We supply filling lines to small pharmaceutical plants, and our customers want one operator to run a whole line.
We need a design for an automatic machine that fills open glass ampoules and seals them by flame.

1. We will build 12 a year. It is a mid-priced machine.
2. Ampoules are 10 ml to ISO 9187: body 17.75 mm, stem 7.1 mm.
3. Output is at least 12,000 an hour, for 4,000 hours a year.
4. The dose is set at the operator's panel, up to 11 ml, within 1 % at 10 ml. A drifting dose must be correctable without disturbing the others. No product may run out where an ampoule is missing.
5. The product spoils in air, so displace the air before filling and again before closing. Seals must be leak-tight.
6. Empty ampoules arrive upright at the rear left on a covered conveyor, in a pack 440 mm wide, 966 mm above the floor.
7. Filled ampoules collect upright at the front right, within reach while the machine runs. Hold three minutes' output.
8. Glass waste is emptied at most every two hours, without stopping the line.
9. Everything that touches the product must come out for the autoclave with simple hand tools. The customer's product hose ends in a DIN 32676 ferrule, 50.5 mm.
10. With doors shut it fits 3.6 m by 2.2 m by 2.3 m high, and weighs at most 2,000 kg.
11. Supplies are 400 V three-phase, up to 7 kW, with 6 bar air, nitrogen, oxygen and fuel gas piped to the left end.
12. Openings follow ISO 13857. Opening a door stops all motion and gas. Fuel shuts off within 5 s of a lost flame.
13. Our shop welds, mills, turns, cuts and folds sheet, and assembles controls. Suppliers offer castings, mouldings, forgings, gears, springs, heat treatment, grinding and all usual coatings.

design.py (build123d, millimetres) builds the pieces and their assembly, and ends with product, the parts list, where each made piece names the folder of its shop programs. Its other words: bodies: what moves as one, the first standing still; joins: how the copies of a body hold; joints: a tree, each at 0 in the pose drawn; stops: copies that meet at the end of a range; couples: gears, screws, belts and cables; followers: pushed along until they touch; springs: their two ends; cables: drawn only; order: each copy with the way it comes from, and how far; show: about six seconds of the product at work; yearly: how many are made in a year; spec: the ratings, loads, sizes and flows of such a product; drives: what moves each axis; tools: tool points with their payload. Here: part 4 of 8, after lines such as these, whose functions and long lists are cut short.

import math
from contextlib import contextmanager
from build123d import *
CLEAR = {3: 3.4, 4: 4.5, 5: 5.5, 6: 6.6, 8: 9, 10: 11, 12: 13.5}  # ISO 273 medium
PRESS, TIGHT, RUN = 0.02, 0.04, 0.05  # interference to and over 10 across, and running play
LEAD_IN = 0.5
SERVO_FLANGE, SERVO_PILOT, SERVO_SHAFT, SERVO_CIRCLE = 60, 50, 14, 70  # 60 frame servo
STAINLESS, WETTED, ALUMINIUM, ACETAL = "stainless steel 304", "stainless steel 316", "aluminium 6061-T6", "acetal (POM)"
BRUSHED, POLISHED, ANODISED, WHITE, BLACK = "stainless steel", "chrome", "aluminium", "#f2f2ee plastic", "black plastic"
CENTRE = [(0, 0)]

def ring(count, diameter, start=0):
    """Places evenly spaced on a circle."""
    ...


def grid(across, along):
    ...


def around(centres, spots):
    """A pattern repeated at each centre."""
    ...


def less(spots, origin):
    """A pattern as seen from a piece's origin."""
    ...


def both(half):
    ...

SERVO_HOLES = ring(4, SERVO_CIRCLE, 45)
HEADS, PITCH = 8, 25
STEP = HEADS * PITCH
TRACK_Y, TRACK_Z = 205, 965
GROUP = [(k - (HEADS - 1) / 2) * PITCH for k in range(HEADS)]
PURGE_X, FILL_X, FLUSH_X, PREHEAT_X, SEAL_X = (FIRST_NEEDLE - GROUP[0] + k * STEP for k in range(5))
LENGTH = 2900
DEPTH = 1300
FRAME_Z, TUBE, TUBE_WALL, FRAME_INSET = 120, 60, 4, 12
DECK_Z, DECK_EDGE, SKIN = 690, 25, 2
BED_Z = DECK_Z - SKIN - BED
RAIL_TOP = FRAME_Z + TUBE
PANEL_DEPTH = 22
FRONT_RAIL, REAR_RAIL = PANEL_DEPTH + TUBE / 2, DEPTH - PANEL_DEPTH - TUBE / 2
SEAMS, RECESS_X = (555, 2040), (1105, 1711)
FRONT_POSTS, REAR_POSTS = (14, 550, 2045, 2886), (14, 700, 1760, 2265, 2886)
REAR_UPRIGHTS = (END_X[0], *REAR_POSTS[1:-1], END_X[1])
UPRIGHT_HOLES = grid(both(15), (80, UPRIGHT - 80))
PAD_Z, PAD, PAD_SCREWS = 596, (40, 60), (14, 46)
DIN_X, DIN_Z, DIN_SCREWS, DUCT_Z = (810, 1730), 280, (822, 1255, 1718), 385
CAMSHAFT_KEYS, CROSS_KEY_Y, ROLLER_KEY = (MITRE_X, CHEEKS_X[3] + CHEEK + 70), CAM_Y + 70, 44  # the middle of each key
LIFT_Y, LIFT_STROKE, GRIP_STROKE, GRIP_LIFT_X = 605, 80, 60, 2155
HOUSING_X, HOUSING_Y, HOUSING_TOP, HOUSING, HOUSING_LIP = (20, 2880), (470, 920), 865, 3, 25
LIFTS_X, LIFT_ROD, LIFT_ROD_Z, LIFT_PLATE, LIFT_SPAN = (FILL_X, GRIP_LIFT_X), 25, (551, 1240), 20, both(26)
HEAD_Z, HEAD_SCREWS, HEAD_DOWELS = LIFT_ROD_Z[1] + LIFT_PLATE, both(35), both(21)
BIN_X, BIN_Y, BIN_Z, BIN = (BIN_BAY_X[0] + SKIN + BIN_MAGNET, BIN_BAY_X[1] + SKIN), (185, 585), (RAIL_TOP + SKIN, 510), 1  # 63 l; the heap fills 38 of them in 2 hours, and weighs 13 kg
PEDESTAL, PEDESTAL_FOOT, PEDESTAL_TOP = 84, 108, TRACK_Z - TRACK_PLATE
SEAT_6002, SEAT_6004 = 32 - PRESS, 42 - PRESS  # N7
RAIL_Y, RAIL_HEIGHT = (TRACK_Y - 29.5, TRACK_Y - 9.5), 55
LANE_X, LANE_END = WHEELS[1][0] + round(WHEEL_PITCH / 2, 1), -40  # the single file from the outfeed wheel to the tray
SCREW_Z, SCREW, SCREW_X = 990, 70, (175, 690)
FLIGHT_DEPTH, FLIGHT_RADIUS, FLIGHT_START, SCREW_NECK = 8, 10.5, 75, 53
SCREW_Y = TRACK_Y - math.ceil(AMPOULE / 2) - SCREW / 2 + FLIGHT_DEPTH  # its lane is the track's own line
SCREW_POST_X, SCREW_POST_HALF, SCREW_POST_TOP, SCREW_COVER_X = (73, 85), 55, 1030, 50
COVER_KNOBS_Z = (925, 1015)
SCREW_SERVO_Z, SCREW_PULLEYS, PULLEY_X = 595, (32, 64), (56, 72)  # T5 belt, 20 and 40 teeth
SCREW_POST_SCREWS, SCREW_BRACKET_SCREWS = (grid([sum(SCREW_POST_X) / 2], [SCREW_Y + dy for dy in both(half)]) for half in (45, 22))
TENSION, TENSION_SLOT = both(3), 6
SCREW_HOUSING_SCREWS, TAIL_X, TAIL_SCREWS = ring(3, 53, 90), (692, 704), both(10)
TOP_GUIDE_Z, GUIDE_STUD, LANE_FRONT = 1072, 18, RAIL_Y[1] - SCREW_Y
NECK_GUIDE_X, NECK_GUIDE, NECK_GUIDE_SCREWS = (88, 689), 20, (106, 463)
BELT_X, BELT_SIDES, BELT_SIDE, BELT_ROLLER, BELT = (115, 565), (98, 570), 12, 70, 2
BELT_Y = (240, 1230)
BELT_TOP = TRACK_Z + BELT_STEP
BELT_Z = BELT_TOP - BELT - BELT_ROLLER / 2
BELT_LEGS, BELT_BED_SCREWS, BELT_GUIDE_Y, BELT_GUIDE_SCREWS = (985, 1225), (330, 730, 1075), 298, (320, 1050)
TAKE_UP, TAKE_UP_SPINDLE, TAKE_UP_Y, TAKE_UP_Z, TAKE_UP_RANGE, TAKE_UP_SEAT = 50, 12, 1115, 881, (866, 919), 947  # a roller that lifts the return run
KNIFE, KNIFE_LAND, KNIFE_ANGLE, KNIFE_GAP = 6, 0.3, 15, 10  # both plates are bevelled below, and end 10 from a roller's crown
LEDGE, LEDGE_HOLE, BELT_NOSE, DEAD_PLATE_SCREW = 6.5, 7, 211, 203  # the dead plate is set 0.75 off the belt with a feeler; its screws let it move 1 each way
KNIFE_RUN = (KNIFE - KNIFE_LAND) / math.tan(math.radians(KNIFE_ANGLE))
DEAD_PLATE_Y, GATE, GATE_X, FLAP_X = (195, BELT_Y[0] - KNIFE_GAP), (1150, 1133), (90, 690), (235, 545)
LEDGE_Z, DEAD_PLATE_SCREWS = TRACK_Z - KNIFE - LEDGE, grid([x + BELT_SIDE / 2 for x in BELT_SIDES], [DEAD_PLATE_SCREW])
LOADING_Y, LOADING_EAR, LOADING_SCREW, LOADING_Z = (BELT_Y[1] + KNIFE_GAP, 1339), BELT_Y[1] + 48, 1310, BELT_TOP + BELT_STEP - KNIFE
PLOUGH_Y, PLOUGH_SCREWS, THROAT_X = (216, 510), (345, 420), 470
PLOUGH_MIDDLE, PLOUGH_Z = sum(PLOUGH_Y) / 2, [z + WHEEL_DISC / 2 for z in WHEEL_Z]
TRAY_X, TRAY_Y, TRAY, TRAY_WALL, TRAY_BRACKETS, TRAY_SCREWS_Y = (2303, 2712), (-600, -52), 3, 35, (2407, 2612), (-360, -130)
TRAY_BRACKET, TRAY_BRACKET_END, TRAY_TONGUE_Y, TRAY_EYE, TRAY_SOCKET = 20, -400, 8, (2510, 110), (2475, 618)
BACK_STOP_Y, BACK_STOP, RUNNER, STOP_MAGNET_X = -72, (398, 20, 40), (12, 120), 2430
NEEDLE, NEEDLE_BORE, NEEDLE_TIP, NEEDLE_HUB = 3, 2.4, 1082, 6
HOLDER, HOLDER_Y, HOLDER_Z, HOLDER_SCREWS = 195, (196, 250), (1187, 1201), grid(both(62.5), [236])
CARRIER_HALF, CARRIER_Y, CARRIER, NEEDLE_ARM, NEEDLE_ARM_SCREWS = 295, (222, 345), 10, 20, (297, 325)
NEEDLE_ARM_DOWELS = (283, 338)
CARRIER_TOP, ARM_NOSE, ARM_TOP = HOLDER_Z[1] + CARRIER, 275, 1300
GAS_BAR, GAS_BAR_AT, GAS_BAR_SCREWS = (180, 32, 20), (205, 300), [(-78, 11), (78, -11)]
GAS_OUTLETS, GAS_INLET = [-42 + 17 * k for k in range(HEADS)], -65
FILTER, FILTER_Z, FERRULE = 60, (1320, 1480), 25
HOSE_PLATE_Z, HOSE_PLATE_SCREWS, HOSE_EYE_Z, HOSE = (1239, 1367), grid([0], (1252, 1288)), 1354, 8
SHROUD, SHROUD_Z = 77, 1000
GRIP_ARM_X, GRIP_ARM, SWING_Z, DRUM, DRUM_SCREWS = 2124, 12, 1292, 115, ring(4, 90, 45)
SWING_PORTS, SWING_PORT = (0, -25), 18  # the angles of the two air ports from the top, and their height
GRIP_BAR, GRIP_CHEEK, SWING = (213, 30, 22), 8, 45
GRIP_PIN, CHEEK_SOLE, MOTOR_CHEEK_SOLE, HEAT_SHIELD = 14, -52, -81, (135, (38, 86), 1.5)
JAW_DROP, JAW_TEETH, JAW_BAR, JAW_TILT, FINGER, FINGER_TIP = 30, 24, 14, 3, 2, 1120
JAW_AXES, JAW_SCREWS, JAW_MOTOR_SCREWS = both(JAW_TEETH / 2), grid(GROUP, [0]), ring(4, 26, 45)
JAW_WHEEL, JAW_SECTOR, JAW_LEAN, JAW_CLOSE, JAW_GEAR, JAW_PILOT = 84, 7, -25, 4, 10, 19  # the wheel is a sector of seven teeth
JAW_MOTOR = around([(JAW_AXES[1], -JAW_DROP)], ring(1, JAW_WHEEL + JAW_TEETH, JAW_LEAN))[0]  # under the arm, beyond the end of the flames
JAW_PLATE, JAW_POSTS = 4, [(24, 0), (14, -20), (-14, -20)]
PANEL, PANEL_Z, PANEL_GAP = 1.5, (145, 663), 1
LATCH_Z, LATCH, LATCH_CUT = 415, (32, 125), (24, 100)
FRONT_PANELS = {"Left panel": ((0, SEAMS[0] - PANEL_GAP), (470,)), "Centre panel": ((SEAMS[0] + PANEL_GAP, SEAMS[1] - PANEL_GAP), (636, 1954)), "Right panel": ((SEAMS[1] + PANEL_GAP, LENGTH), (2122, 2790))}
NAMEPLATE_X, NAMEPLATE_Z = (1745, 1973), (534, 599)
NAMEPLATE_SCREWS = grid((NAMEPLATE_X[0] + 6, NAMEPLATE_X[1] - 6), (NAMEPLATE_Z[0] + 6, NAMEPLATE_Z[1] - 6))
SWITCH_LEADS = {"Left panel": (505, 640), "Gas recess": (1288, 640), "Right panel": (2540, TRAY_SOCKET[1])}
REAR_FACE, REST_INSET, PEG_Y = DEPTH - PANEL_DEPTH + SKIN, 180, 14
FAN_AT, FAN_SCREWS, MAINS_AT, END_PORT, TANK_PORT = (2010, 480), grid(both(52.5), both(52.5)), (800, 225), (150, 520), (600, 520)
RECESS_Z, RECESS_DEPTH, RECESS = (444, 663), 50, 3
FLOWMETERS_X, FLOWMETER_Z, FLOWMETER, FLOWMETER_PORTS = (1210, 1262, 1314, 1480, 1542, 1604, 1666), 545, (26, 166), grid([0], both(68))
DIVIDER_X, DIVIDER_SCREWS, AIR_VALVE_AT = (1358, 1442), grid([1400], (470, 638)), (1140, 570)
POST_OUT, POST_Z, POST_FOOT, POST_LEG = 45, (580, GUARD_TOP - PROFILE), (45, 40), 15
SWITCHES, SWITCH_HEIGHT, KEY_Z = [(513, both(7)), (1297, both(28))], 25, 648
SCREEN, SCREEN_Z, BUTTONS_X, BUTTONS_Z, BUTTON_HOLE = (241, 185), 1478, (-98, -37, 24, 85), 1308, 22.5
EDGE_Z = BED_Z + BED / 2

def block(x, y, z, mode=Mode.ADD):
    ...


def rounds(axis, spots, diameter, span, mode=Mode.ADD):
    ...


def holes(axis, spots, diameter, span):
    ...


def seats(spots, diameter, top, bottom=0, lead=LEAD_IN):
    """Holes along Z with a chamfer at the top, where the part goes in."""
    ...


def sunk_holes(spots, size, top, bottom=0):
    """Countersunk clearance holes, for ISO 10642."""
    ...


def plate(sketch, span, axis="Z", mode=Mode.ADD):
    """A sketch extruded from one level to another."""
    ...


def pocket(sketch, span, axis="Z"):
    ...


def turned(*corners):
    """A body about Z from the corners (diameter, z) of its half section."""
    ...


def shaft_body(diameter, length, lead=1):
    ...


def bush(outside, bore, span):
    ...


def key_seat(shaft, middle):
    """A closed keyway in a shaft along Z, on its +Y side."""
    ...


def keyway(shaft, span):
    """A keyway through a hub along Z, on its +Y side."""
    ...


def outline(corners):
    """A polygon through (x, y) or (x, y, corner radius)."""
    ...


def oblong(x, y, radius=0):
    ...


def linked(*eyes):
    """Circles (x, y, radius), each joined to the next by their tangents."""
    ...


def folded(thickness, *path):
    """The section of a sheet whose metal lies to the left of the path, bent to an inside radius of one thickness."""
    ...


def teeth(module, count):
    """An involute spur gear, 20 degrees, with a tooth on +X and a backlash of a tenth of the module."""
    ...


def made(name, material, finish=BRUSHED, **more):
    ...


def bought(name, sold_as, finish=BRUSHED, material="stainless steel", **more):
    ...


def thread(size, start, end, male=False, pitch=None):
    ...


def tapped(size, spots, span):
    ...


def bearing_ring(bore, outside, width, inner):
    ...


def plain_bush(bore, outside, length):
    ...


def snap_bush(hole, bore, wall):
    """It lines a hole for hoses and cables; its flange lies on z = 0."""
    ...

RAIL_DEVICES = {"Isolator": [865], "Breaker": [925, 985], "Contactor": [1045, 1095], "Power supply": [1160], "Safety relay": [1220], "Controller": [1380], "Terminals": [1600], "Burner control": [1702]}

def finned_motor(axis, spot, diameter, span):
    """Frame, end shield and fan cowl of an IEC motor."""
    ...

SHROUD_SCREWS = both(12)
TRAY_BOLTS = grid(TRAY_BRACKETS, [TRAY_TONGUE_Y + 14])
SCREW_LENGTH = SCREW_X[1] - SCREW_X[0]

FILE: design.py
@made("Feed screw", ACETAL, WHITE)
def make_feed_screw():
    """Right-handed and single-start: one ampoule a turn. Its round groove leaves an upright ampoule 0.6 of play each way."""
    root = SCREW / 2 - FLIGHT_DEPTH
    with BuildPart() as part:
        turned((0, 0), (SCREW - 4, 0), (SCREW, 2), (SCREW, 20), (SCREW_NECK, FLIGHT_START - 12), (SCREW_NECK, FLIGHT_START), (SCREW, FLIGHT_START + 12), (SCREW, SCREW_LENGTH), (0, SCREW_LENGTH))
        with BuildSketch(mode=Mode.PRIVATE) as section:
            with Locations((root + FLIGHT_RADIUS, 0)):
                Circle(FLIGHT_RADIUS)
            with Locations((SCREW / 2 + 0.5, 0)):
                Rectangle(PITCH, PITCH, align=(Align.MIN, Align.CENTER), mode=Mode.SUBTRACT)
        groove = Plane.XZ * section.sketch
        flight = Solid.sweep(groove.face(), Wire([Edge.make_helix(PITCH, PITCH, root)]), is_frenet=True)
        for z in range(FLIGHT_START, SCREW_LENGTH + PITCH // 2, PITCH):
            add(Pos(0, 0, z) * flight, mode=Mode.SUBTRACT)
        holes("Z", CENTRE, 15, (0, 34))
        holes("Z", CENTRE, 10, (SCREW_LENGTH - 20, SCREW_LENGTH))
        holes("Y", [(0, 14)], 6, both(SCREW))
    return part.part


def stud_thread(middle):
    top = SCREW_POST_TOP - SCREW_Z
    return [thread(6, (GUIDE_STUD, top, middle), (GUIDE_STUD, top - 14, middle))]


@made("Screw post", STAINLESS, threads=stud_thread(6))
def make_screw_post():
    """The origin is on the screw's axis."""
    foot, top, middle = DECK_Z - SCREW_Z, SCREW_POST_TOP - SCREW_Z, (SCREW_POST_X[1] - SCREW_POST_X[0]) / 2
    with BuildPart() as part:
        block(both(SCREW_POST_HALF), (foot, top), (0, 2 * middle))
        holes("Z", CENTRE, 24, (0, 2 * middle))
        holes("Z", SCREW_HOUSING_SCREWS, 4, (0, 2 * middle))
        holes("Y", [(y - SCREW_Y, middle) for _, y in SCREW_POST_SCREWS], 6, (foot, foot + 20))
        holes("Y", [(GUIDE_STUD, middle)], 6, (top - 16, top))
        for end in both(SCREW_POST_HALF):
            holes("X", [(z - SCREW_Z, middle) for z in COVER_KNOBS_Z], 4, (end, end - math.copysign(11, end)))
    return part.part


@made("Belt cover", STAINLESS)
def make_belt_cover():
    depth, half, height = SCREW_POST_X[1] - SCREW_COVER_X, SCREW_POST_HALF + 1.5, SCREW_POST_TOP - DECK_Z
    with BuildPart() as part:
        plate(folded(1.5, (depth, half), (0, half), (0, -half), (depth, -half)), (0, height - 3))
        plate(folded(1.5, (SCREW_POST_X[0] - SCREW_COVER_X - 0.5, height), (0, height), (0, height - 10)), both(half - 3), "Y")
        holes("Y", [(depth - 6, z - DECK_Z) for z in COVER_KNOBS_Z], CLEAR[4], both(half))
    return part.part


@made("Servo bracket", ALUMINIUM, ANODISED)
def make_servo_bracket():
    """The servo slides in the slots to tension the belt."""
    top, thick = BED_Z - SCREW_SERVO_Z, SCREW_POST_X[1] - SCREW_POST_X[0]
    with BuildPart() as part:
        plate(outline([(-35, -41, 6), (35, -41, 6), (35, top), (-35, top)]), (0, thick))
        for (x, y), width in (((0, 0), SERVO_PILOT + 0.6), *((spot, TENSION_SLOT) for spot in SERVO_HOLES)):
            pocket(linked(*((x, y + dy, width / 2) for dy in TENSION)), (0, thick))
        holes("Y", [(y - SCREW_Y, thick / 2) for _, y in SCREW_BRACKET_SCREWS], 6, (top - 20, top))
    return part.part


@made("Screw housing", STAINLESS, POLISHED)
def make_screw_housing():
    with BuildPart() as part:
        turned((33, 0), (63, 0), (63, 8), (44, 8), (44, 39), (42, 40), (33, 40), (SEAT_6002, 39.5), (SEAT_6002, 31), (27, 31), (27, 9), (SEAT_6002, 9), (SEAT_6002, 0.5))
        holes("Z", SCREW_HOUSING_SCREWS, CLEAR[4], (0, 8))
    return part.part


@bought("Bearing 6002 inner", "BEARING 6002")
def make_bearing_6002_inner():
    return bearing_ring(15, 32, 9, True)


@bought("Bearing 6002 outer", "BEARING 6002")
def make_bearing_6002_outer():
    return bearing_ring(15, 32, 9, False)


@made("Screw spindle", STAINLESS, POLISHED)
def make_screw_spindle():
    with BuildPart() as part:
        shaft_body(15, SCREW_X[0] + 30 - PULLEY_X[0], LEAD_IN)
        holes("Y", [(0, SCREW_X[0] + 14 - PULLEY_X[0])], 6, both(15))
    return part.part


@made("Screw driver", STAINLESS, POLISHED)
def make_screw_driver():
    """It spaces the screw from the bearing's inner ring."""
    length = SCREW_X[0] - SCREW_POST_X[1] - 40
    with BuildPart() as part:
        turned((15.1, 0), (20, 0), (20, length - 18), (32, length - 15), (32, length), (15.1, length))
    return part.part


def pulley(diameter, bore):
    with BuildPart() as part:
        turned((bore, 0), (diameter + 6, 0), (diameter + 6, 2), (diameter, 2), (diameter, 14), (diameter + 6, 14), (diameter + 6, 16), (bore, 16))
    return part.part


@bought("Small pulley", "timing pulley T5, 20 teeth, bore 14, with clamp hub", ANODISED, "aluminium")
def make_small_pulley():
    return pulley(SCREW_PULLEYS[0], SERVO_SHAFT)


@bought("Large pulley", "timing pulley T5, 40 teeth, bore 15, with clamp hub", ANODISED, "aluminium")
def make_large_pulley():
    return pulley(SCREW_PULLEYS[1], 15)


def loop(first, second, apart, thickness, width):
    """A closed belt on two wheels, the second along Y."""
    with BuildPart() as part:
        plate(linked((0, 0, first / 2 + thickness), (0, apart, second / 2 + thickness)), (0, width))
        pocket(linked((0, 0, first / 2), (0, apart, second / 2)), (0, width))
    return part.part


@bought("Timing belt", "timing belt T5 x 940, 10 wide", "black rubber", "rubber", grams=25)
def make_timing_belt():
    return loop(*SCREW_PULLEYS, SCREW_Z - SCREW_SERVO_Z, 1.5, 10)


@made("Tail bracket", STAINLESS, POLISHED, threads=stud_thread(6))
def make_tail_bracket():
    """Its rear edge is in line with the front guides."""
    foot, top, thick = TRACK_Z - SCREW_Z, SCREW_POST_TOP - SCREW_Z, TAIL_X[1] - TAIL_X[0]
    with BuildPart() as part:
        plate(outline([(-17, foot), (LANE_FRONT, foot), (LANE_FRONT, top), (-17, top, 15)]), (0, thick))
        seats(CENTRE, 12, thick)
        holes("Y", grid(TAIL_SCREWS, [thick / 2]), 5, (foot, foot + 15))
        holes("Y", [(GUIDE_STUD, thick / 2)], 6, (top - 16, top))
    return part.part


@made("Tail pin", STAINLESS, POLISHED)
def make_tail_pin():
    """Its shoulder is flush with the bracket, which leaves the screw 2 to grow into: enough for 40 K."""
    seat = TAIL_X[1] - TAIL_X[0]
    with BuildPart() as part:
        turned((0, 0), (12 + TIGHT, 0), (12 + TIGHT, seat - 1), (11, seat), (9.9, seat), (9.9, 29), (8, 30), (0, 30))
    return part.part


@made("Guide post", STAINLESS, POLISHED)
def make_guide_post():
    with BuildPart() as part:
        bush(12, CLEAR[6], (0, TOP_GUIDE_Z - SCREW_POST_TOP))
    return part.part


GUIDE_POSTS = grid((sum(SCREW_POST_X) / 2, sum(TAIL_X) / 2), [SCREW_Y + GUIDE_STUD])


@made("Top guide", ACETAL, WHITE)
def make_top_guide():
    span = GUIDE_POSTS[1][0] - GUIDE_POSTS[0][0]
    with BuildPart() as part:
        block((-10, span + 10), (-8, 32), (0, 20))
        holes("Z", [(0, 0), (span, 0)], CLEAR[6], (0, 20))
        holes("Z", [(x - GUIDE_POSTS[0][0], 0) for x in NECK_GUIDE_SCREWS], CLEAR[6], (0, 20))
    return part.part


@made("Neck guide", ACETAL, WHITE)
def make_neck_guide():
    """It hangs under the top guide, 0.5 in front of the stems, so that none leans over the screw."""
    with BuildPart() as part:
        block((0, NECK_GUIDE_X[1] - NECK_GUIDE_X[0]), (-8, TRACK_Y - 4 - GUIDE_POSTS[0][1]), (0, NECK_GUIDE))
        holes("Z", [(x - NECK_GUIDE_X[0], 0) for x in NECK_GUIDE_SCREWS], 6, (0, NECK_GUIDE))
    return part.part


# ----- Infeed belt
BELT_MOTOR_SCREWS = grid([0], both(42))


@made("Belt side", STAINLESS)
def make_belt_side():
    """The origin is on the front roller's axis."""
    under, (near, far), rear, lobe = BELT_Z - 38, BELT_LEGS, BELT_Y[1], TAKE_UP_RANGE[0] - 20
    corners = [(DEAD_PLATE_Y[0], TRACK_Z - KNIFE), (DEAD_PLATE_Y[0], LEDGE_Z), (BELT_NOSE, LEDGE_Z, 2), (BELT_NOSE, under, 20), (500, under, 8), (500, HOUSING_TOP), (540, HOUSING_TOP), (540, under, 8),
               (near - 25, under, 15), (near - 25, DECK_Z), (near + 25, DECK_Z), (near + 25, under, 15),
               (TAKE_UP_Y - 25, under, 10), (TAKE_UP_Y - 20, lobe, 15), (TAKE_UP_Y + 20, lobe, 15), (TAKE_UP_Y + 25, under, 10), (far - 25, under, 15), (far - 25, DECK_Z), (far + 25, DECK_Z), (far + 25, under - 20, 15),
               (LOADING_EAR, under, 15), (LOADING_Y[1], LOADING_Z - 20), (LOADING_Y[1], LOADING_Z), (LOADING_EAR, LOADING_Z), (LOADING_EAR, BELT_Z + 55, 15),
               (GATE[0] + 20, BELT_Z + 55, 10), (GATE[0] + 20, GATE[1] + 22, 15), (GATE[0] - 20, GATE[1] + 22, 15), (GATE[0] - 20, TRACK_Z),
               (TAKE_UP_Y + 8, TRACK_Z), (TAKE_UP_Y + 8, TAKE_UP_SEAT, 2), (TAKE_UP_Y - 8, TAKE_UP_SEAT, 2), (TAKE_UP_Y - 8, TRACK_Z),
               (BELT_Y[0], TRACK_Z), (DEAD_PLATE_Y[1] + 3, TRACK_Z - KNIFE)]
    origin, through, middle = (BELT_Y[0], BELT_Z), (0, BELT_SIDE), [BELT_SIDE / 2]
    with BuildPart() as part:
        plate(outline(less(corners, origin)), through)
        seats(less(grid(BELT_Y, [BELT_Z]), origin), SEAT_6004, BELT_SIDE)
        holes("Z", less([GATE], origin), 20.2, through)
        holes("Z", less(grid(BELT_BED_SCREWS, [BELT_TOP - 25]), origin), CLEAR[5], through)
        holes("Z", around([(rear - BELT_Y[0], 0)], BELT_MOTOR_SCREWS), 8, through)
        holes("Y", grid([y - BELT_Y[0] for y in BELT_LEGS], middle), 6, (DECK_Z - BELT_Z, DECK_Z - BELT_Z + 20))
        holes("Y", grid([y - BELT_Y[0] for y in BELT_GUIDE_SCREWS], middle), 5, (TRACK_Z - BELT_Z - 16, TRACK_Z - BELT_Z))
        holes("Y", grid([DEAD_PLATE_SCREW - BELT_Y[0]], middle), LEDGE_HOLE, (LEDGE_Z - BELT_Z, LEDGE_Z + LEDGE - BELT_Z))
        pocket(linked(*less([(TAKE_UP_Y, z, TAKE_UP_SPINDLE / 2 + 0.2) for z in TAKE_UP_RANGE], origin)), through)
        holes("Y", grid([TAKE_UP_Y - BELT_Y[0]], middle), CLEAR[6], (TAKE_UP_RANGE[1] - BELT_Z, TAKE_UP_SEAT - BELT_Z))
        holes("Y", grid([LOADING_SCREW - BELT_Y[0]], middle), 4, (LOADING_Z - BELT_Z - 13, LOADING_Z - BELT_Z))
    return part.part


ROLLER_X = (BELT_SIDES[0] + BELT_SIDE + 4, BELT_SIDES[1] - 4)


@made("Roller tube", STAINLESS, POLISHED)
def make_roller_tube():
    """Its outside is finished between centres once the ends are welded in, and runs true within 0.03."""
    with BuildPart() as part:
        bush(BELT_ROLLER, BELT_ROLLER - 6, (0, ROLLER_X[1] - ROLLER_X[0]))
    return part.part


def roller_end(journal):
    with BuildPart() as part:
        turned((0, -12), (BELT_ROLLER - 8, -12), (BELT_ROLLER - 6.1, -11), (BELT_ROLLER - 6.1, 0), (26, 0), (26, 4), (20, 4), (20, 3 + journal), (18, 4 + journal), (0, 4 + journal))
    return part.part


@made("Roller end", STAINLESS)
def make_roller_end():
    return roller_end(BELT_SIDE)


@made("Driven roller end", STAINLESS)
def make_driven_roller_end():
    with BuildPart() as part:
        add(roller_end(BELT_SIDE + 50))
        key_seat(20, ROLLER_KEY)
    return part.part


@made("Belt bed", STAINLESS)
def make_belt_bed():
    width, start = BELT_SIDES[1] - BELT_SIDES[0] - BELT_SIDE, BELT_Y[0] + 45
    with BuildPart() as part:
        plate(folded(3, (width, -36), (width, 0), (0, 0), (0, -36)), (0, BELT_Y[1] - 45 - start), "Y")
        holes("X", [(y - start, BELT - 25) for y in BELT_BED_SCREWS], CLEAR[5], (0, width))
    return part.part


TENSIONER = "stainless conveyor roller 50 x 452 with sealed ball bearings, spindle 12 cross-tapped M6 at both ends"
TAKE_UP_ENDS = [x + BELT_SIDE / 2 - ROLLER_X[0] for x in BELT_SIDES]


@bought("Take-up roller", TENSIONER, POLISHED, grams=950)
def make_take_up_roller():
    length = ROLLER_X[1] - ROLLER_X[0]
    with BuildPart() as part:
        bush(TAKE_UP, 15 + RUN, (0, length))
        holes("Z", CENTRE, TAKE_UP - 3, (15, length - 15))
    return part.part


@bought("Take-up spindle", TENSIONER, grams=660, threads=[thread(6, (0, TAKE_UP_SPINDLE / 2, z), (0, -TAKE_UP_SPINDLE / 2, z)) for z in TAKE_UP_ENDS])
def make_take_up_spindle():
    """A screw draws each end up its slot: both together tension the belt, and one alone steers it."""
    first, last = TAKE_UP_ENDS
    with BuildPart() as part:
        rounds("Z", CENTRE, TAKE_UP_SPINDLE, (first - BELT_SIDE / 2, last + BELT_SIDE / 2))
        rounds("Z", CENTRE, 15, (first + BELT_SIDE / 2 + 0.5, last - BELT_SIDE / 2 - 0.5))
        for span in ((first + BELT_SIDE / 2 + 0.5, -0.2), (ROLLER_X[1] - ROLLER_X[0] + 0.2, last - BELT_SIDE / 2 - 0.5)):
            rounds("Z", CENTRE, 20, span)
        holes("Y", grid([0], TAKE_UP_ENDS), 6, both(TAKE_UP_SPINDLE))
    return part.part


def belt_run(out):
    """What lies within the belt's inner face (0) or its outer one, with the front roller on the origin and the rear one along Y."""
    big, small = BELT_ROLLER / 2 + out, TAKE_UP / 2 + BELT - out
    front, rear, take_up = Vector(0, 0), Vector(0, BELT_Y[1] - BELT_Y[0]), Vector(BELT_Z - TAKE_UP_Z, TAKE_UP_Y - BELT_Y[0])
    first, second = ((take_up - roller).normalized().rotate(Axis.Z, side * math.degrees(math.acos((big + small) / (take_up - roller).length))) for roller, side in ((front, -1), (rear, 1)))
    top, along = Vector(-big, 0), Vector(0, big)
    with BuildSketch() as sketch:
        with BuildLine():
            Line(rear + top, front + top)
            ThreePointArc(front + top, front - along, front + first * big)
            Line(front + first * big, take_up - first * small)
            ThreePointArc(take_up - first * small, take_up - (first + second).normalized() * small, take_up - second * small)
            Line(take_up - second * small, rear + second * big)
            ThreePointArc(rear + second * big, rear + along, rear + top)
        make_face()
    return sketch.sketch


@bought("Mesh belt", "flat-ground woven wire belt 450 wide, 2 thick within 0.1, pitch 4, 304, closed flush with one of its own cross wires", grams=6000)
def make_mesh_belt():  # the take-up holds it at 400 N, so the drive roller can pull 350; it is drawn without its weave
    across = (0, BELT_X[1] - BELT_X[0])
    with BuildPart() as part:
        plate(belt_run(BELT), across)
        pocket(belt_run(0), across)
    return part.part


BELT_MOTOR = "double worm gearbox 600:1, hollow shaft 20 with keyway, motor 400 V 0.37 kW 1350 rpm"


@bought("Belt gearmotor case", BELT_MOTOR, "#a9aba8 paint", "aluminium", grams=9500)
def make_belt_gearmotor_case():
    with BuildPart() as part:
        plate(linked((*BELT_MOTOR_SCREWS[0], 11), (0, 0, 32), (*BELT_MOTOR_SCREWS[1], 11)), (0, 18))
        rounds("Z", CENTRE, 64, (10, 100))
        block((-75, -10), (-75, 10), (25, 98))
        finned_motor("X", (-40, 78), 136, (-75, -295))
        holes("Z", CENTRE, 32.1, (1.9, 98.1))
        holes("Z", CENTRE, 28, (0, 100))  # the bearings' covers keep the hollow shaft in
        holes("Z", BELT_MOTOR_SCREWS, CLEAR[8], (0, 18))
    return part.part


@bought("Belt gearmotor sleeve", BELT_MOTOR, "steel", "steel", grams=370)
def make_belt_gearmotor_sleeve():
    with BuildPart() as part:
        bush(32, 20, (2, 98))
        keyway(20, (2, 98))
    return part.part


def knife_bevel(edge, inward, length):
    """What is ground from under an edge that lies along X."""
    pocket(outline([(edge, 0), (edge + inward * KNIFE_RUN, 0), (edge, KNIFE - KNIFE_LAND)]), (0, length), "X")


@made("Dead plate", STAINLESS, POLISHED)
def make_dead_plate():
    """An ampoule's foot is on it just after its middle has passed the roller's crown."""
    length, width = BELT_SIDES[1] + BELT_SIDE + 1.5 - BELT_SIDES[0], DEAD_PLATE_Y[1] - DEAD_PLATE_Y[0]
    with BuildPart() as part:
        block((0, length), (0, width), (0, KNIFE))
        knife_bevel(width, -1, length)
        holes("Z", less(DEAD_PLATE_SCREWS, (BELT_SIDES[0], DEAD_PLATE_Y[0])), 5, (0, KNIFE))
    return part.part


@made("Loading plate", STAINLESS, POLISHED)
def make_loading_plate():
    """It bridges from the guard's window to the belt."""
    length, width, ear, side = BELT_SIDES[1] + BELT_SIDE - BELT_SIDES[0], LOADING_Y[1] - LOADING_Y[0], LOADING_EAR + 1 - LOADING_Y[0], BELT_SIDE + 1
    with BuildPart() as part:
        plate(outline([(side, 0), (length - side, 0), (length - side, ear), (length, ear), (length, width), (0, width), (0, ear), (side, ear)]), (0, KNIFE))
        knife_bevel(0, 1, length)
        sunk_holes(grid((BELT_SIDE / 2, length - BELT_SIDE / 2), [LOADING_SCREW - LOADING_Y[0]]), 4, KNIFE)
    return part.part


@made("Belt guide", ACETAL, WHITE)
def make_belt_guide():
    start = BELT_GUIDE_Y
    with BuildPart() as part:
        block(both(BELT_SIDE / 2), (0, TAKE_UP_Y - 8 - start), (0, RAIL_HEIGHT))
        holes("Z", [(0, y - start) for y in BELT_GUIDE_SCREWS], CLEAR[5], (0, RAIL_HEIGHT))
        holes("X", less(grid(PLOUGH_SCREWS, PLOUGH_Z), (start, TRACK_Z)), CLEAR[5], both(BELT_SIDE / 2))
    return part.part


@made("Belt plough", ACETAL, WHITE)
def make_belt_plough():
    """It steers the ampoules on the belt's left to where the screw's flights begin."""
    (front, rear), nose = (y - PLOUGH_MIDDLE for y in PLOUGH_Y), SCREW_X[0] + FLIGHT_START + 12 - BELT_SIDES[0] - BELT_SIDE
    with BuildPart() as part:
        plate(outline([(0, front), (nose, front, 4), (nose, front + 12, 10), (2, rear), (0, rear)]), (0, 20))
        holes("X", [(y - PLOUGH_MIDDLE, 10) for y in PLOUGH_SCREWS], 5, (0, 18))
    return part.part


FLAP_SCREWS = (FLAP_X[0] + 40, FLAP_X[1] - 40)


@made("Gate rod", STAINLESS, POLISHED)
def make_gate_rod():
    with BuildPart() as part:
        shaft_body(20, GATE_X[1] - GATE_X[0])
        holes("X", [(0, x - GATE_X[0]) for x in (*FLAP_SCREWS, GATE_X[1] - 25)], 5, both(10))
    return part.part


@made("Gate flap", STAINLESS)
def make_gate_flap():
    with BuildPart() as part:
        plate(oblong((0, FLAP_X[1] - FLAP_X[0]), (-62, 9), 3), (0, SKIN))
        holes("Z", [(x - FLAP_X[0], 0) for x in FLAP_SCREWS], CLEAR[5], (0, SKIN))
    return part.part


@bought("Photo eye", "diffuse photoelectric sensor 24 V on a bracket", WHITE, "PBT", grams=60)
def make_photo_eye():
    with BuildPart() as part:
        plate(oblong(both(8), (-75, 8), 3), (0, 3))
        plate(oblong(both(12), (-90, -50), 3), (3, 20))
        holes("Z", CENTRE, CLEAR[5], (0, 3))
    return part.part


@bought("Tray eye", "diffuse photoelectric sensor 24 V on a post M5", WHITE, "PBT", grams=70, threads=[thread(5, (0, 0, 0), (0, 0, -10), True)])
def make_tray_eye():
    with BuildPart() as part:
        turned((0, -10), (5, -10), (5, 0), (12, 0), (12, 62), (0, 62))
        plate(oblong(both(13), both(9), 3), (62, 90))
    return part.part


# ----- Tray
TRAY_UNDER = TRACK_Z - TRAY


@made("Tray", STAINLESS, "#f2f2ee paint")
def make_tray():
    """It holds 750 ampoules. Its front is open, so they can be swept off into a carrier while the machine runs."""
    origin, width, depth = (TRAY_X[0], TRAY_Y[0]), TRAY_X[1] - TRAY_X[0], TRAY_Y[1] - TRAY_Y[0]
    with BuildPart() as part:
        plate(folded(TRAY, (0, TRAY_WALL), (0, 0), (width, 0), (width, TRAY_WALL)), (0, depth), "Y")
        block([LANE_X - origin[0] + dx for dx in both(9)], (depth, LANE_END - 0.3 - origin[1]), (0, TRAY))  # a tongue through the pane
        sunk_holes(less(grid(TRAY_BRACKETS, TRAY_SCREWS_Y), origin), 4, TRAY)
    return part.part


@made("Tray bracket", STAINLESS)
def make_tray_bracket():
    """The origin is on the deck's edge, at its screw."""
    top, tongue, foot, middle = TRAY_UNDER - EDGE_Z, PEDESTAL_TOP - EDGE_Z, -47, [TRAY_BRACKET / 2]
    with BuildPart() as part:
        plate(outline([(0, -13), (0, tongue - 20, 8), (TRAY_TONGUE_Y + 26, tongue - 20, 4), (TRAY_TONGUE_Y + 26, tongue), (TRAY_Y[1], tongue), (TRAY_Y[1], top),
                       (TRAY_BRACKET_END, top), (TRAY_BRACKET_END, top - 20), (-145, top - 20, 10), (-22, foot + 70), (-22, foot), (-2, foot), (-2, -13)]), (0, TRAY_BRACKET))
        pocket(outline([(-20, 75, 3), (-20, tongue - 20, 8), (-112, tongue - 20, 8)]), (0, TRAY_BRACKET))
        holes("X", [(0, *middle)], CLEAR[10], (-30, 0))
        holes("Y", grid(TRAY_SCREWS_Y, middle), 4, (top - 15, top))
        holes("X", [(top - 10, *middle)], 5, (TRAY_BRACKET_END, TRAY_BRACKET_END + 16))
        holes("Y", grid([TRAY_BOLTS[0][1]], middle), CLEAR[5], (tongue - 20, tongue))
    return part.part


@made("Tray tie", STAINLESS)
def make_tray_tie():
    with BuildPart() as part:
        block(both(10), both(10), (0, TRAY_BRACKETS[1] - TRAY_BRACKETS[0] - TRAY_BRACKET))
        holes("Y", [(-1, TRAY_SOCKET[0] + dx - TRAY_BRACKETS[0] - TRAY_BRACKET / 2) for dx in SWITCHES[1][1]], 4, both(10))
    return part.part


@made("Back stop", ACETAL, WHITE)
def make_back_stop():
    """The pack pushes it down the tray, and its drag keeps the pack close; two runners keep it square. The origin is under the middle of the face that they touch."""
    length, thick, height = BACK_STOP
    side = [(length / 2, 0), (length / 2, -thick - RUNNER[1]), (length / 2 - RUNNER[0], -thick - RUNNER[1]), (length / 2 - RUNNER[0], -thick, 10)]
    with BuildPart() as part:
        plate(outline([*side, *((-x, *rest) for x, *rest in side[::-1])]), (0, height))
        holes("Z", [(STOP_MAGNET_X - sum(TRAY_X) / 2, -thick / 2)], 10, (0, 6))
    return part.part


@bought("Stop magnet", "disc magnet 10 x 5, nickel-plated", "chrome", "steel", grams=3)
def make_stop_magnet():
    with BuildPart() as part:
        rounds("Z", CENTRE, 10.05, (0, 5))
    return part.part


@bought("Full switch", "reed switch 24 V in a stainless case", grams=90)
def make_full_switch():
    """The back stop's magnet closes it through the tray."""
    with BuildPart() as part:
        plate(oblong((-23, 45), (-16, 9), 2), (0, 14))
        holes("Z", CENTRE, CLEAR[5], (0, 14))
    return part.part


# ----- Needle head
@made("Shroud", "aluminium 5052-H32", "dark grey paint")
def make_shroud():
    """It hides the lift rods; the origin is between its screws."""
    with BuildPart() as part:
        plate(oblong(both(SHROUD / 2), (SHROUD_Z - HEAD_Z + LIFT_PLATE / 2, LIFT_PLATE / 2), 3), (0, SKIN))
        holes("Z", grid(SHROUD_SCREWS, [0]), CLEAR[5], (0, SKIN))
    return part.part


@made("Needle arm", ALUMINIUM, ANODISED)
def make_needle_arm():
    """The origin is the middle of its seat on the lift head."""
    origin, middle = (LIFT_Y, HEAD_Z), [NEEDLE_ARM / 2]
    corners = [(LIFT_Y + 48, HEAD_Z), (LIFT_Y + 48, ARM_TOP, 15), (ARM_NOSE, ARM_TOP), (ARM_NOSE, CARRIER_TOP), (CARRIER_Y[1], CARRIER_TOP), (CARRIER_Y[1], HEAD_Z, 20)]
    with BuildPart() as part:
        plate(outline(less(corners, origin)), (0, NEEDLE_ARM))
        holes("Y", grid(HEAD_SCREWS, middle), 6, (0, 20))
        holes("Y", grid(HEAD_DOWELS, middle), 4, (0, 12))
        holes("Y", grid([y - LIFT_Y for y in NEEDLE_ARM_DOWELS], middle), 4, (CARRIER_TOP - HEAD_Z, CARRIER_TOP - HEAD_Z + 18))
        holes("Y", grid([y - LIFT_Y for y in NEEDLE_ARM_SCREWS], middle), 6, (CARRIER_TOP - HEAD_Z, CARRIER_TOP - HEAD_Z + 20))
        holes("X", grid([z - HEAD_Z for _, z in HOSE_PLATE_SCREWS], middle), 5, (ARM_NOSE - LIFT_Y, ARM_NOSE - LIFT_Y + 15))
    return part.part


HOLDER_BOLTS = around(grid((-STEP, 0, STEP), [0]), HOLDER_SCREWS)
GAS_BARS = grid(both(GAS_BAR_AT[0]), GAS_BAR_AT[1:])


@made("Needle carrier", ALUMINIUM, ANODISED)
def make_needle_carrier():
    with BuildPart() as part:
        plate(oblong(both(CARRIER_HALF), CARRIER_Y, 8), (0, CARRIER))
        holes("Z", HOLDER_BOLTS, CLEAR[5], (0, CARRIER))
        holes("Z", grid([0], NEEDLE_ARM_SCREWS), CLEAR[6], (0, CARRIER))
        holes("Z", grid([0], NEEDLE_ARM_DOWELS), 4, (0, CARRIER))
        holes("Z", around(GAS_BARS, GAS_BAR_SCREWS), 5, (0, CARRIER))
    return part.part


@made("Needle holder", WETTED, POLISHED)
def make_needle_holder():
    height = HOLDER_Z[1] - HOLDER_Z[0]
    with BuildPart() as part:
        block(both(HOLDER / 2), [y - TRACK_Y for y in HOLDER_Y], (0, height))
        seats(grid(GROUP, [0]), NEEDLE_HUB, height)
        holes("Z", less(HOLDER_SCREWS, (0, TRACK_Y)), 5, (0, height))
        holes("Y", grid(GROUP, [height / 2]), 4, (HOLDER_Y[0] - TRACK_Y, 0))
    return part.part


@made("Needle hub", WETTED, POLISHED)
def make_needle_hub():
    """Its collar lies on the holder at z = 0, and the hose goes over the barb."""
    shank, foot = NEEDLE_HUB - RUN, -18
    with BuildPart() as part:
        turned((NEEDLE, foot), (5, foot), (shank, foot + 0.5), (shank, 0), (9, 0), (9, 5), (5, 5), (5, 16), (4.4, 21), (NEEDLE, 21))
    return part.part


@made("Needle", WETTED, POLISHED)
def make_needle():
    with BuildPart() as part:
        bush(NEEDLE, NEEDLE_BORE, (0, HOLDER_Z[1] - NEEDLE_TIP))
    return part.part


@bought("Thumb screw", "knurled thumb screw DIN 653 M4 x 8", POLISHED, grams=6, threads=[thread(4, (0, 0, 0), (0, 0, -8), True)])
def make_thumb_screw():
    with BuildPart() as part:
        turned((0, -8), (3.2, -8), (4, -7.6), (4, 0), (16, 0), (16, 3.5), (0, 3.5))
    return part.part

@made("Gas bar", WETTED, POLISHED)
def make_gas_bar():
    """One gallery, plugged at both ends, shares the filtered nitrogen among eight hoses."""
    length, width, height = GAS_BAR
    with BuildPart() as part:
        block(both(length / 2), both(width / 2), (0, height))
        holes("X", [(0, 8)], 8.5, both(length / 2))
        for end in both(length / 2):
            holes("X", [(0, 8)], 10, (end, end - math.copysign(6, end)))
        holes("Z", grid(GAS_OUTLETS, [0]), 5, (8, height))
        holes("Z", [(GAS_INLET, 0)], 7.5, (8, height))
        holes("Z", GAS_BAR_SCREWS, CLEAR[5], (0, height))
    return part.part


RISER_Z = CARRIER_TOP + GAS_BAR[2]


@made("Riser", WETTED, POLISHED)
def make_riser():
    """It ends in a DIN 32676 ferrule, 25."""
    top = FILTER_Z[0] - RISER_Z
    with BuildPart() as part:
        turned((5.5, -5), (6.8, -5), (7.4, -4.7), (7.4, 0), (16, 0), (16, top - 9), (FERRULE, top - 4), (FERRULE, top), (10, top), (10, 20), (5.5, 19.2))
    return part.part


@bought("Ferrule clamp", "hygienic clamp DIN 32676, 25, with gasket and wing nut", POLISHED, grams=110)
def make_ferrule_clamp():
    with BuildPart() as part:
        bush(44, FERRULE, both(8))
        block((19, 36), both(6), both(6))
        rounds("Y", [(30, 0)], 13, (-26, -6))
        plate(oblong((16, 44), (-38, -24), 5), both(2))
    return part.part


@bought("Gas filter", "capsule gas filter 0.2 um with ferrules 25", WHITE, "PP", grams=130)
def make_gas_filter():
    length = FILTER_Z[1] - FILTER_Z[0]
    with BuildPart() as part:
        turned((10, 0), (FERRULE, 0), (FERRULE, 4), (18, 8), (18, 20), (FILTER, 24, 7), (FILTER, length - 40, 30), (FILTER - 12, length - 19, 5), (18, length - 17), (18, length - 8), (FERRULE, length - 4), (FERRULE, length), (10, length))
    return part.part


@bought("Filter elbow", "ferrule 25 with push-in elbow 8", "dark grey plastic", grams=40)
def make_filter_elbow():
    with BuildPart() as part:
        turned((0, 0), (FERRULE, 0), (FERRULE, 4), (16, 8), (16, 30, 5), (0, 30))
        rounds("Y", [(0, 21)], 14, (0, 24))
    return part.part


@made("Hose plate", STAINLESS)
def make_hose_plate():
    origin = (0, HOSE_PLATE_Z[0])
    with BuildPart() as part:
        plate(oblong(both(STEP / 2), (0, HOSE_PLATE_Z[1] - origin[1]), 5), (0, 3))
        seats(less(grid(GROUP, [HOSE_EYE_Z]), origin), HOSE + 4, 0, 3, 1.5)  # countersunk behind, for the grommets' barbs
        holes("Z", less(HOSE_PLATE_SCREWS, origin), CLEAR[5], (0, 3))
    return part.part


@bought("Hose grommet", "snap-in grommet for a 12 hole, 1.5 to 2 grip", WHITE, "PA6")
def make_hose_grommet():
    return snap_bush(HOSE + 4, HOSE + 1.5, SKIN)


# ----- Gripper head; most pieces have the swing axis or their jaw's axis as their origin
@made("Gripper arm", ALUMINIUM, ANODISED)
def make_gripper_arm():
    seat, sole, middle = LIFT_Y - TRACK_Y, HEAD_Z - SWING_Z, [GRIP_ARM / 2]
    with BuildPart() as part:
        plate(outline([(0, sole), (seat + 48, sole), (seat + 48, sole + 35, 15), (0, sole + 65)]), (0, GRIP_ARM))
        rounds("Z", CENTRE, DRUM, (0, GRIP_ARM))
        holes("Z", CENTRE, 24, (0, GRIP_ARM))
        sunk_holes(DRUM_SCREWS, 6, 0, GRIP_ARM)
        holes("Y", grid([seat + dy for dy in HEAD_SCREWS], middle), 6, (sole, sole + 20))
        holes("Y", grid([seat + dy for dy in HEAD_DOWELS], middle), 4, (sole, sole + 12))
    return part.part


SWINGER = "pneumatic vane rotary actuator size 80, 6 bar, 24 N m, with stops, reed switches and cross-drilled shaft"
GRIP_END = SEAL_X + GRIP_BAR[0] / 2 + GRIP_CHEEK


@bought("Swing actuator case", SWINGER, "#b9bbb2 paint", "aluminium", grams=1500, threads=tapped(6, DRUM_SCREWS, (0, 26)))
def make_swing_actuator_case():
    with BuildPart() as part:
        turned((0, 50), (DRUM - 6, 50), (DRUM, 47), (DRUM, 0), (0, 0))
        plate(oblong(both(25), (-12, 42), 4), (50, 80))
        with Locations([Rot(0, 0, angle) for angle in SWING_PORTS]):
            rounds("Y", [(0, SWING_PORT)], 14, (50, DRUM / 2 + SWING_PORT))
        holes("Z", CENTRE, 20.1, (0, 40))
        holes("Z", DRUM_SCREWS, 6, (0, 26))
    return part.part


@bought("Swing actuator shaft", SWINGER, material="steel", grams=250)
def make_swing_actuator_shaft():
    shoulder = GRIP_END - GRIP_ARM_X - GRIP_ARM
    with BuildPart() as part:
        turned((0, shoulder - 32), (13, shoulder - 32), (14, shoulder - 31.5), (14, shoulder), (20, shoulder), (20, 39.9), (0, 39.9))
        holes("X", [(0, shoulder - GRIP_CHEEK - GRIP_PIN)], 6, both(10))
    return part.part


@made("Gripper bar", STAINLESS)
def make_gripper_bar():
    length, width, height = GRIP_BAR
    with BuildPart() as part:
        block(both(length / 2), both(width / 2), both(height / 2))
        holes("X", CENTRE, 14, (length / 2 - 28, length / 2))
        holes("Y", [(length / 2 - GRIP_PIN, 0)], 6, both(width / 2))  # 24 N m shears the pin with 61 MPa
    return part.part


def gripper_cheek(rear, posts=()):
    through = (0, GRIP_CHEEK)
    with BuildPart() as part:
        plate(outline([(-17, 13, 4), (-22, -10, 10), (-22, CHEEK_SOLE, 6), *rear, (17, 13, 4)]), through)
        holes("Z", CENTRE, 14.2, through)
        seats(grid(JAW_AXES, [-JAW_DROP]), 8, GRIP_CHEEK)
        if posts:
            holes("Z", posts, 5, through)
    return part.part


@made("Gripper cheek", STAINLESS)
def make_gripper_cheek():
    return gripper_cheek([(22, CHEEK_SOLE, 6), (22, -10, 10)])


@made("Motor cheek", STAINLESS)
def make_motor_cheek():
    """It stands between the flames' exhaust and the jaws' servo, which it carries on three spacers."""
    return gripper_cheek([(30, MOTOR_CHEEK_SOLE, 8), (92, MOTOR_CHEEK_SOLE, 4), (92, -38, 10)], around([JAW_MOTOR], JAW_POSTS))


@made("Jaw motor plate", STAINLESS)
def make_jaw_motor_plate():
    through = (0, JAW_PLATE)
    with BuildPart() as part:
        plate(outline([(-21, 18, 17), (31, 18, 15), (31, -27, 15), (-21, -27, 6)]), through)
        holes("Z", CENTRE, JAW_PILOT + 0.3, through)
        holes("Z", JAW_MOTOR_SCREWS, CLEAR[3], through)
        holes("Z", JAW_POSTS, CLEAR[5], through)
    return part.part


@made("Heat shield", STAINLESS, POLISHED)
def make_heat_shield():
    """It lies under the jaws' servo, and turns aside what rises from the hood's end."""
    length, across, thick = HEAT_SHIELD
    with BuildPart() as part:
        plate(oblong((0, length), across, 3), (-thick, 0))
    return part.part


@bought("Jaw bush", "wrapped plain bush ISO 3547 6 x 8 x 8", "bronze", "bronze")
def make_jaw_bush():
    return plain_bush(6, 8, GRIP_CHEEK)


JAW_HALF = GRIP_BAR[0] / 2 - 0.2


@made("Jaw bar", STAINLESS)
def make_jaw_bar():
    with BuildPart() as part:
        block(both(JAW_HALF), both(JAW_BAR / 2), both(JAW_BAR / 2))
        for end in both(JAW_HALF):
            holes("X", CENTRE, 6 - PRESS, (end, end - math.copysign(15, end)))
        holes("Y", JAW_SCREWS, 4, both(JAW_BAR / 2))
    return part.part


@made("Jaw comb", "titanium grade 2")
def make_jaw_comb():
    """Eight springy fingers, so that each pair takes its own tip, with 1.7 N."""
    tip = FINGER_TIP - SWING_Z + JAW_DROP
    finger = [(9, -14), (9, -24), (2.5, -36), (2.5, tip + 24), (8, tip + 18), (8, tip)]
    edge = [corner for x in GROUP[::-1] for corner in (*((x + dx, z) for dx, z in finger), *((x - dx, z) for dx, z in finger[::-1]))]
    with BuildPart() as part:
        plate(outline([(edge[-1][0], JAW_BAR / 2), (edge[0][0], JAW_BAR / 2), *edge[1:-1]]), (0, FINGER))
        holes("Z", JAW_SCREWS, CLEAR[4], (0, FINGER))
    return part.part


GEAR_STEEL, DRY_FILM = "stainless steel 420", "dark grey paint"  # hardened to 50 HRC, under an air-drying sliding lacquer with MoS2


@made("Jaw gear", GEAR_STEEL, DRY_FILM)
def make_jaw_gear(bore=6 - PRESS):
    with BuildPart() as part:
        plate(teeth(1, JAW_TEETH), (0, JAW_GEAR))
        holes("Z", CENTRE, bore, (0, JAW_GEAR))
    return part.part


def sector(rim, bore):
    """What is left of the jaw wheel's rim: a fan from the hub, about +X."""
    half, root = 180 * JAW_SECTOR / JAW_WHEEL, JAW_WHEEL / 2 - 3
    (x, y), (far, wide) = (ring(1, 2 * radius, half)[0] for radius in (root, root + 10))
    with BuildPart() as part:
        plate(rim, (0, JAW_GEAR))
        plate(outline([(-9, -9, 8), (x, -y), (far, -wide), (far, wide), (x, y), (-9, 9, 8)]), (0, JAW_GEAR), mode=Mode.INTERSECT)
        holes("Z", CENTRE, bore, (0, JAW_GEAR))
    return part.part


@made("Jaw wheel", GEAR_STEEL, DRY_FILM)
def make_jaw_wheel():
    return sector(teeth(1, JAW_WHEEL), 6 - PRESS)


CLOSER = "servo motor 24 V 20 W with driver, encoder and planetary gearbox 32 mm, 111:1, 3 N m"


@bought("Jaw actuator case", CLOSER, ANODISED, "steel", grams=380, threads=tapped(3, JAW_MOTOR_SCREWS, (0, -9)))
def make_jaw_actuator_case():
    with BuildPart() as part:
        turned((0, -100), (30, -100), (30, -43), (32, -43), (32, 0), (JAW_PILOT, 0), (JAW_PILOT, 2), (6.1, 2), (6.1, -12), (0, -12))
        holes("Z", JAW_MOTOR_SCREWS, 3, (-9, 0))
    return part.part


@bought("Jaw actuator shaft", CLOSER, material="steel", grams=10)
def make_jaw_actuator_shaft():
    with BuildPart() as part:
        turned((0, -11.9), (6, -11.9), (6, 19.5), (5, 20), (0, 20))
    return part.part


# ----- Cabinet panels; each has its lower left corner, seen from the front, as its origin
def pad_span(x):
    """The panels are notched round each post's bracket, so that they come off with the guard in place."""
    return (x - POST_FOOT[0] / 2 - 1.5, x + POST_FOOT[0] / 2 + 1.5)


def front_panel(name):
    (x0, x1), latches = FRONT_PANELS[name]
    origin, width, height, notch, corner = (x0, PANEL_Z[0]), x1 - x0, PANEL_Z[1] - PANEL_Z[0], POST_Z[0] - POST_FOOT[1] - 2 - PANEL_Z[0], 2 * PANEL
    left, right = (pad_span(min(FRONT_POSTS, key=lambda post: abs(post - x)))[side] - x0 for x, side in ((x0, 1), (x1, 0)))
    tops = [(left, RECESS_X[0] - x0), (RECESS_X[1] - x0, right)] if name == "Centre panel" else [(left, right)]
    with BuildPart() as part:
        plate(folded(PANEL, (0, PANEL_DEPTH), (0, 0), (width, 0), (width, PANEL_DEPTH)), (corner, notch), "Z")
        plate(folded(PANEL, (0, 2 * corner), (0, 0), (PANEL_DEPTH, 0)), (corner, width - corner), "X")
        block((left, right), (0, PANEL), (notch, height - corner))
        for span in tops:
            plate(folded(PANEL, (PANEL_DEPTH, height), (0, height), (0, height - 2 * corner)), span, "X")
        for x, z in less(grid(latches, [LATCH_Z]), origin):
            pocket(oblong((x - LATCH_CUT[0] / 2, x + LATCH_CUT[0] / 2), (z - LATCH_CUT[1] / 2, z + LATCH_CUT[1] / 2), 4), (0, PANEL), "Y")
        if name == "Centre panel":
            pocket(oblong((RECESS_X[0] - x0, RECESS_X[1] - x0), (RECESS_Z[0] - PANEL_Z[0], height + 10), 3), (0, PANEL), "Y")
            holes("Y", less(NAMEPLATE_SCREWS, origin), 3, (0, PANEL))
        else:
            holes("Y", less([SWITCH_LEADS[name]], origin), HOSE + 4, (0, PANEL))  # the switch's plug passes
        if len(latches) == 1:  # two pegs hold its foot
            holes("Z", grid((REST_INSET, width - REST_INSET), [PEG_Y]), CLEAR[6], (0, PANEL))
    return part.part


@made("Left panel", STAINLESS)
def make_left_panel():
    return front_panel("Left panel")


@made("Centre panel", STAINLESS)
def make_centre_panel():
    return front_panel("Centre panel")


@made("Right panel", STAINLESS)
def make_right_panel():
    return front_panel("Right panel")


@made("Panel rest", STAINLESS)
def make_panel_rest():
    with BuildPart() as part:
        block(both(40), (6, PANEL_DEPTH), (-6, 0))
        holes("Z", [(0, PEG_Y)], 5, (-6, 0))
    return part.part


@bought("Latch", "flush swing-handle latch with lock, snap-in", "#e6e9ec paint", "zinc", grams=180, threads=[thread(6, (0, 0, -PANEL_DEPTH - TUBE), (0, 0, 14 - PANEL_DEPTH - TUBE))])
def make_latch():
    (width, height), (across, along), reach = LATCH, LATCH_CUT, PANEL_DEPTH + TUBE
    with BuildPart() as part:
        plate(linked((0, (width - height) / 2, width / 2), (0, (height - width) / 2, width / 2)), (0, 5))
        pocket(linked((0, -48, 10), (0, 48, 10)), (2, 5))
        plate(linked((0, -16, 8.5), (0, 48, 8.5)), (2, 7))
        rounds("Z", [(0, -44)], 16, (2, 6))
        plate(oblong(both(across / 2), both(along / 2), 4), (-18, 0))
        plate(outline([(-across / 2 - 0.5, -PANEL), (across / 2 + 0.5, -PANEL), (across / 2, -8), (-across / 2, -8)]), both(30), "Y")
        rounds("Z", CENTRE, 14, (-reach, -18))
        holes("Z", CENTRE, 6, (-reach, 14 - reach))
    return part.part


@made("Latch tongue", STAINLESS)
def make_latch_tongue():
    with BuildPart() as part:
        plate(linked((0, 0, 11), (66, 0, 9)), (0, 4))
        holes("Z", CENTRE, CLEAR[6], (0, 4))
    return part.part


@made("Nameplate", "aluminium 5052-H32", ANODISED)
def make_nameplate():
    origin = (NAMEPLATE_X[0], NAMEPLATE_Z[0])
    with BuildPart() as part:
        plate(oblong((0, NAMEPLATE_X[1] - origin[0]), (0, NAMEPLATE_Z[1] - origin[1]), 3), (0, PANEL))
        holes("Z", less(NAMEPLATE_SCREWS, origin), CLEAR[3], (0, PANEL))
    return part.part


REAR_PANELS = {"Infeed rear panel": (0, 1), "Bay panel": (1, 3), "Outfeed rear panel": (3, 4)}  # from one upright to another
REAR_SEAMS = (FRAME_INSET, *REAR_UPRIGHTS[1:-1], LENGTH - FRAME_INSET)
ISOLATOR_AT = (RAIL_DEVICES["Isolator"][0], DIN_Z)
PANEL_SCREWS_Z = [RAIL_TOP + z for _, z in UPRIGHT_HOLES[:2]]


def rear_panel_screws(name):
    first, last = REAR_PANELS[name]
    return grid([*(x + 15 for x in REAR_UPRIGHTS[first:last]), REAR_UPRIGHTS[last] - 15], PANEL_SCREWS_Z)


def rear_panel(name):
    first, last = REAR_PANELS[name]
    x0, x1, (z0, z1), notch = REAR_SEAMS[first] + PANEL_GAP, REAR_SEAMS[last] - PANEL_GAP, PANEL_Z, PAD_Z - 2
    left, right, origin, through = pad_span(REAR_POSTS[first])[1], pad_span(REAR_POSTS[last])[0], (REAR_SEAMS[first], z0), (0, SKIN)
    with BuildPart() as part:
        plate(outline(less([(x0, z0), (x1, z0), (x1, notch), (right, notch), (right, z1), (left, z1), (left, notch), (x0, notch)], origin)), through)
        holes("Z", less(rear_panel_screws(name), origin), CLEAR[4], through)
        if name == "Bay panel":
            pocket(oblong([x - origin[0] for x in pad_span(REAR_POSTS[2])], (notch - z0, z1 - z0)), through)
            holes("Z", less([MAINS_AT], origin), 25.5, through)
            holes("Z", less([ISOLATOR_AT], origin), BUTTON_HOLE, through)
            holes("Z", less(around([FAN_AT], FAN_SCREWS), origin), CLEAR[4], through)
            outlets = [((x, x + 150), z) for x in (920, 1100) for z in range(210, 300, 18)]
            inlets = [((FAN_AT[0] - 40, FAN_AT[0] + 40), FAN_AT[1] + dz) for dz in range(-42, 43, 14)]
            for xs, z in outlets + inlets:
                pocket(linked(*less([(x, z, 4) for x in xs], origin)), through)
        if first == 0:
            holes("Z", less([TANK_PORT], origin), 25.5, through)
    return part.part


@made("Infeed rear panel", STAINLESS)
def make_infeed_rear_panel():
    return rear_panel("Infeed rear panel")


@made("Bay panel", STAINLESS)
def make_bay_panel():
    return rear_panel("Bay panel")


@made("Outfeed rear panel", STAINLESS)
def make_outfeed_rear_panel():
    return rear_panel("Outfeed rear panel")


END_PANEL_Y = (FRONT_RAIL, DEPTH - PANEL_DEPTH)
END_PANEL_SCREWS = grid((FRONT_RAIL + 15, REAR_RAIL - 15), PANEL_SCREWS_Z)


def end_panel(*openings):
    origin = (END_PANEL_Y[0], PANEL_Z[0])
    with BuildPart() as part:
        block((0, END_PANEL_Y[1] - origin[0]), (0, PANEL_Z[1] - origin[1]), (0, SKIN))
        holes("Z", less(END_PANEL_SCREWS, origin), CLEAR[4], (0, SKIN))
        holes("Z", less([END_PORT], origin), 25.5, (0, SKIN))
        for ys, zs in openings:
            pocket(oblong([y - origin[0] for y in ys], [z - origin[1] for z in zs], 2), (0, SKIN))
    return part.part


@made("End panel", STAINLESS)
def make_end_panel():
    return end_panel()


@made("Bin panel", STAINLESS)
def make_bin_panel():
    return end_panel([(low - 3, high + 3) for low, high in (BIN_Y, BIN_Z)])


@bought("Panel gland", "snap-in cable gland with strain relief for a 25 hole", BLACK, "PA6", grams=20)
def make_panel_gland():
    with BuildPart() as part:
        turned((15, -8), (24.5, -8), (26.3, -SKIN), (25, -SKIN), (25, 0), (32, 0), (32, 5), (24, 9), (15, 9))
    return part.part


@bought("Fan", "fan 24 V 6 W, 120 x 38, with filter mat, blowing inward", BLACK, "PBT", grams=260, threads=tapped(4, FAN_SCREWS, (0, 10)))
def make_fan():
    with BuildPart() as part:
        plate(oblong(both(60), both(60), 6), (0, 38))
        holes("Z", CENTRE, 114, (0, 38))
        rounds("Z", CENTRE, 48, (2, 38))
        for x, y in ((both(58), both(3)), (both(3), both(58))):
            block(x, y, (34, 38))
        holes("Z", FAN_SCREWS, 4, (0, 10))
    return part.part


# ----- Gas panel
@made("Gas recess", STAINLESS)
def make_gas_recess():
    origin, width, height, back = (RECESS_X[0], RECESS_Z[0]), RECESS_X[1] - RECESS_X[0], RECESS_Z[1] - RECESS_Z[0], RECESS_DEPTH + RECESS
    with BuildPart() as part:
        plate(folded(RECESS, (width, PANEL), (width, back), (0, back), (0, PANEL)), (2 * RECESS, height))
        plate(folded(RECESS, (PANEL, 0), (back, 0), (back, 4 * RECESS)), (2 * RECESS, width - 2 * RECESS), "X")
        for diameter, spots in ((10.5, around(grid(FLOWMETERS_X, [FLOWMETER_Z]), FLOWMETER_PORTS)), (20.5, [AIR_VALVE_AT]), (CLEAR[5], DIVIDER_SCREWS)):
            holes("Y", less(spots, origin), diameter, (RECESS_DEPTH, back))
        with Locations(Rot(90, 0, 0)):  # countersunk behind, for a grommet's barb
            seats(less([SWITCH_LEADS["Gas recess"]], origin), HOSE + 4, -back, -RECESS_DEPTH, 1.5)
    return part.part


@made("Recess divider", STAINLESS)
def make_recess_divider():
    width = DIVIDER_X[1] - DIVIDER_X[0]
    with BuildPart() as part:
        plate(folded(SKIN, (0, RECESS_DEPTH), (0, 3), (width, 3), (width, RECESS_DEPTH)), (2 * RECESS, RECESS_Z[1] - RECESS_Z[0]))
        holes("Y", less(DIVIDER_SCREWS, (DIVIDER_X[0], RECESS_Z[0])), CLEAR[5], (3, 3 + SKIN))
    return part.part


@made("Divider spacer", STAINLESS)
def make_divider_spacer():
    with BuildPart() as part:
        bush(12, CLEAR[5], (0, RECESS_DEPTH - 3 - SKIN))
    return part.part


METER = "variable-area gas flowmeter with needle valve, panel mounting"
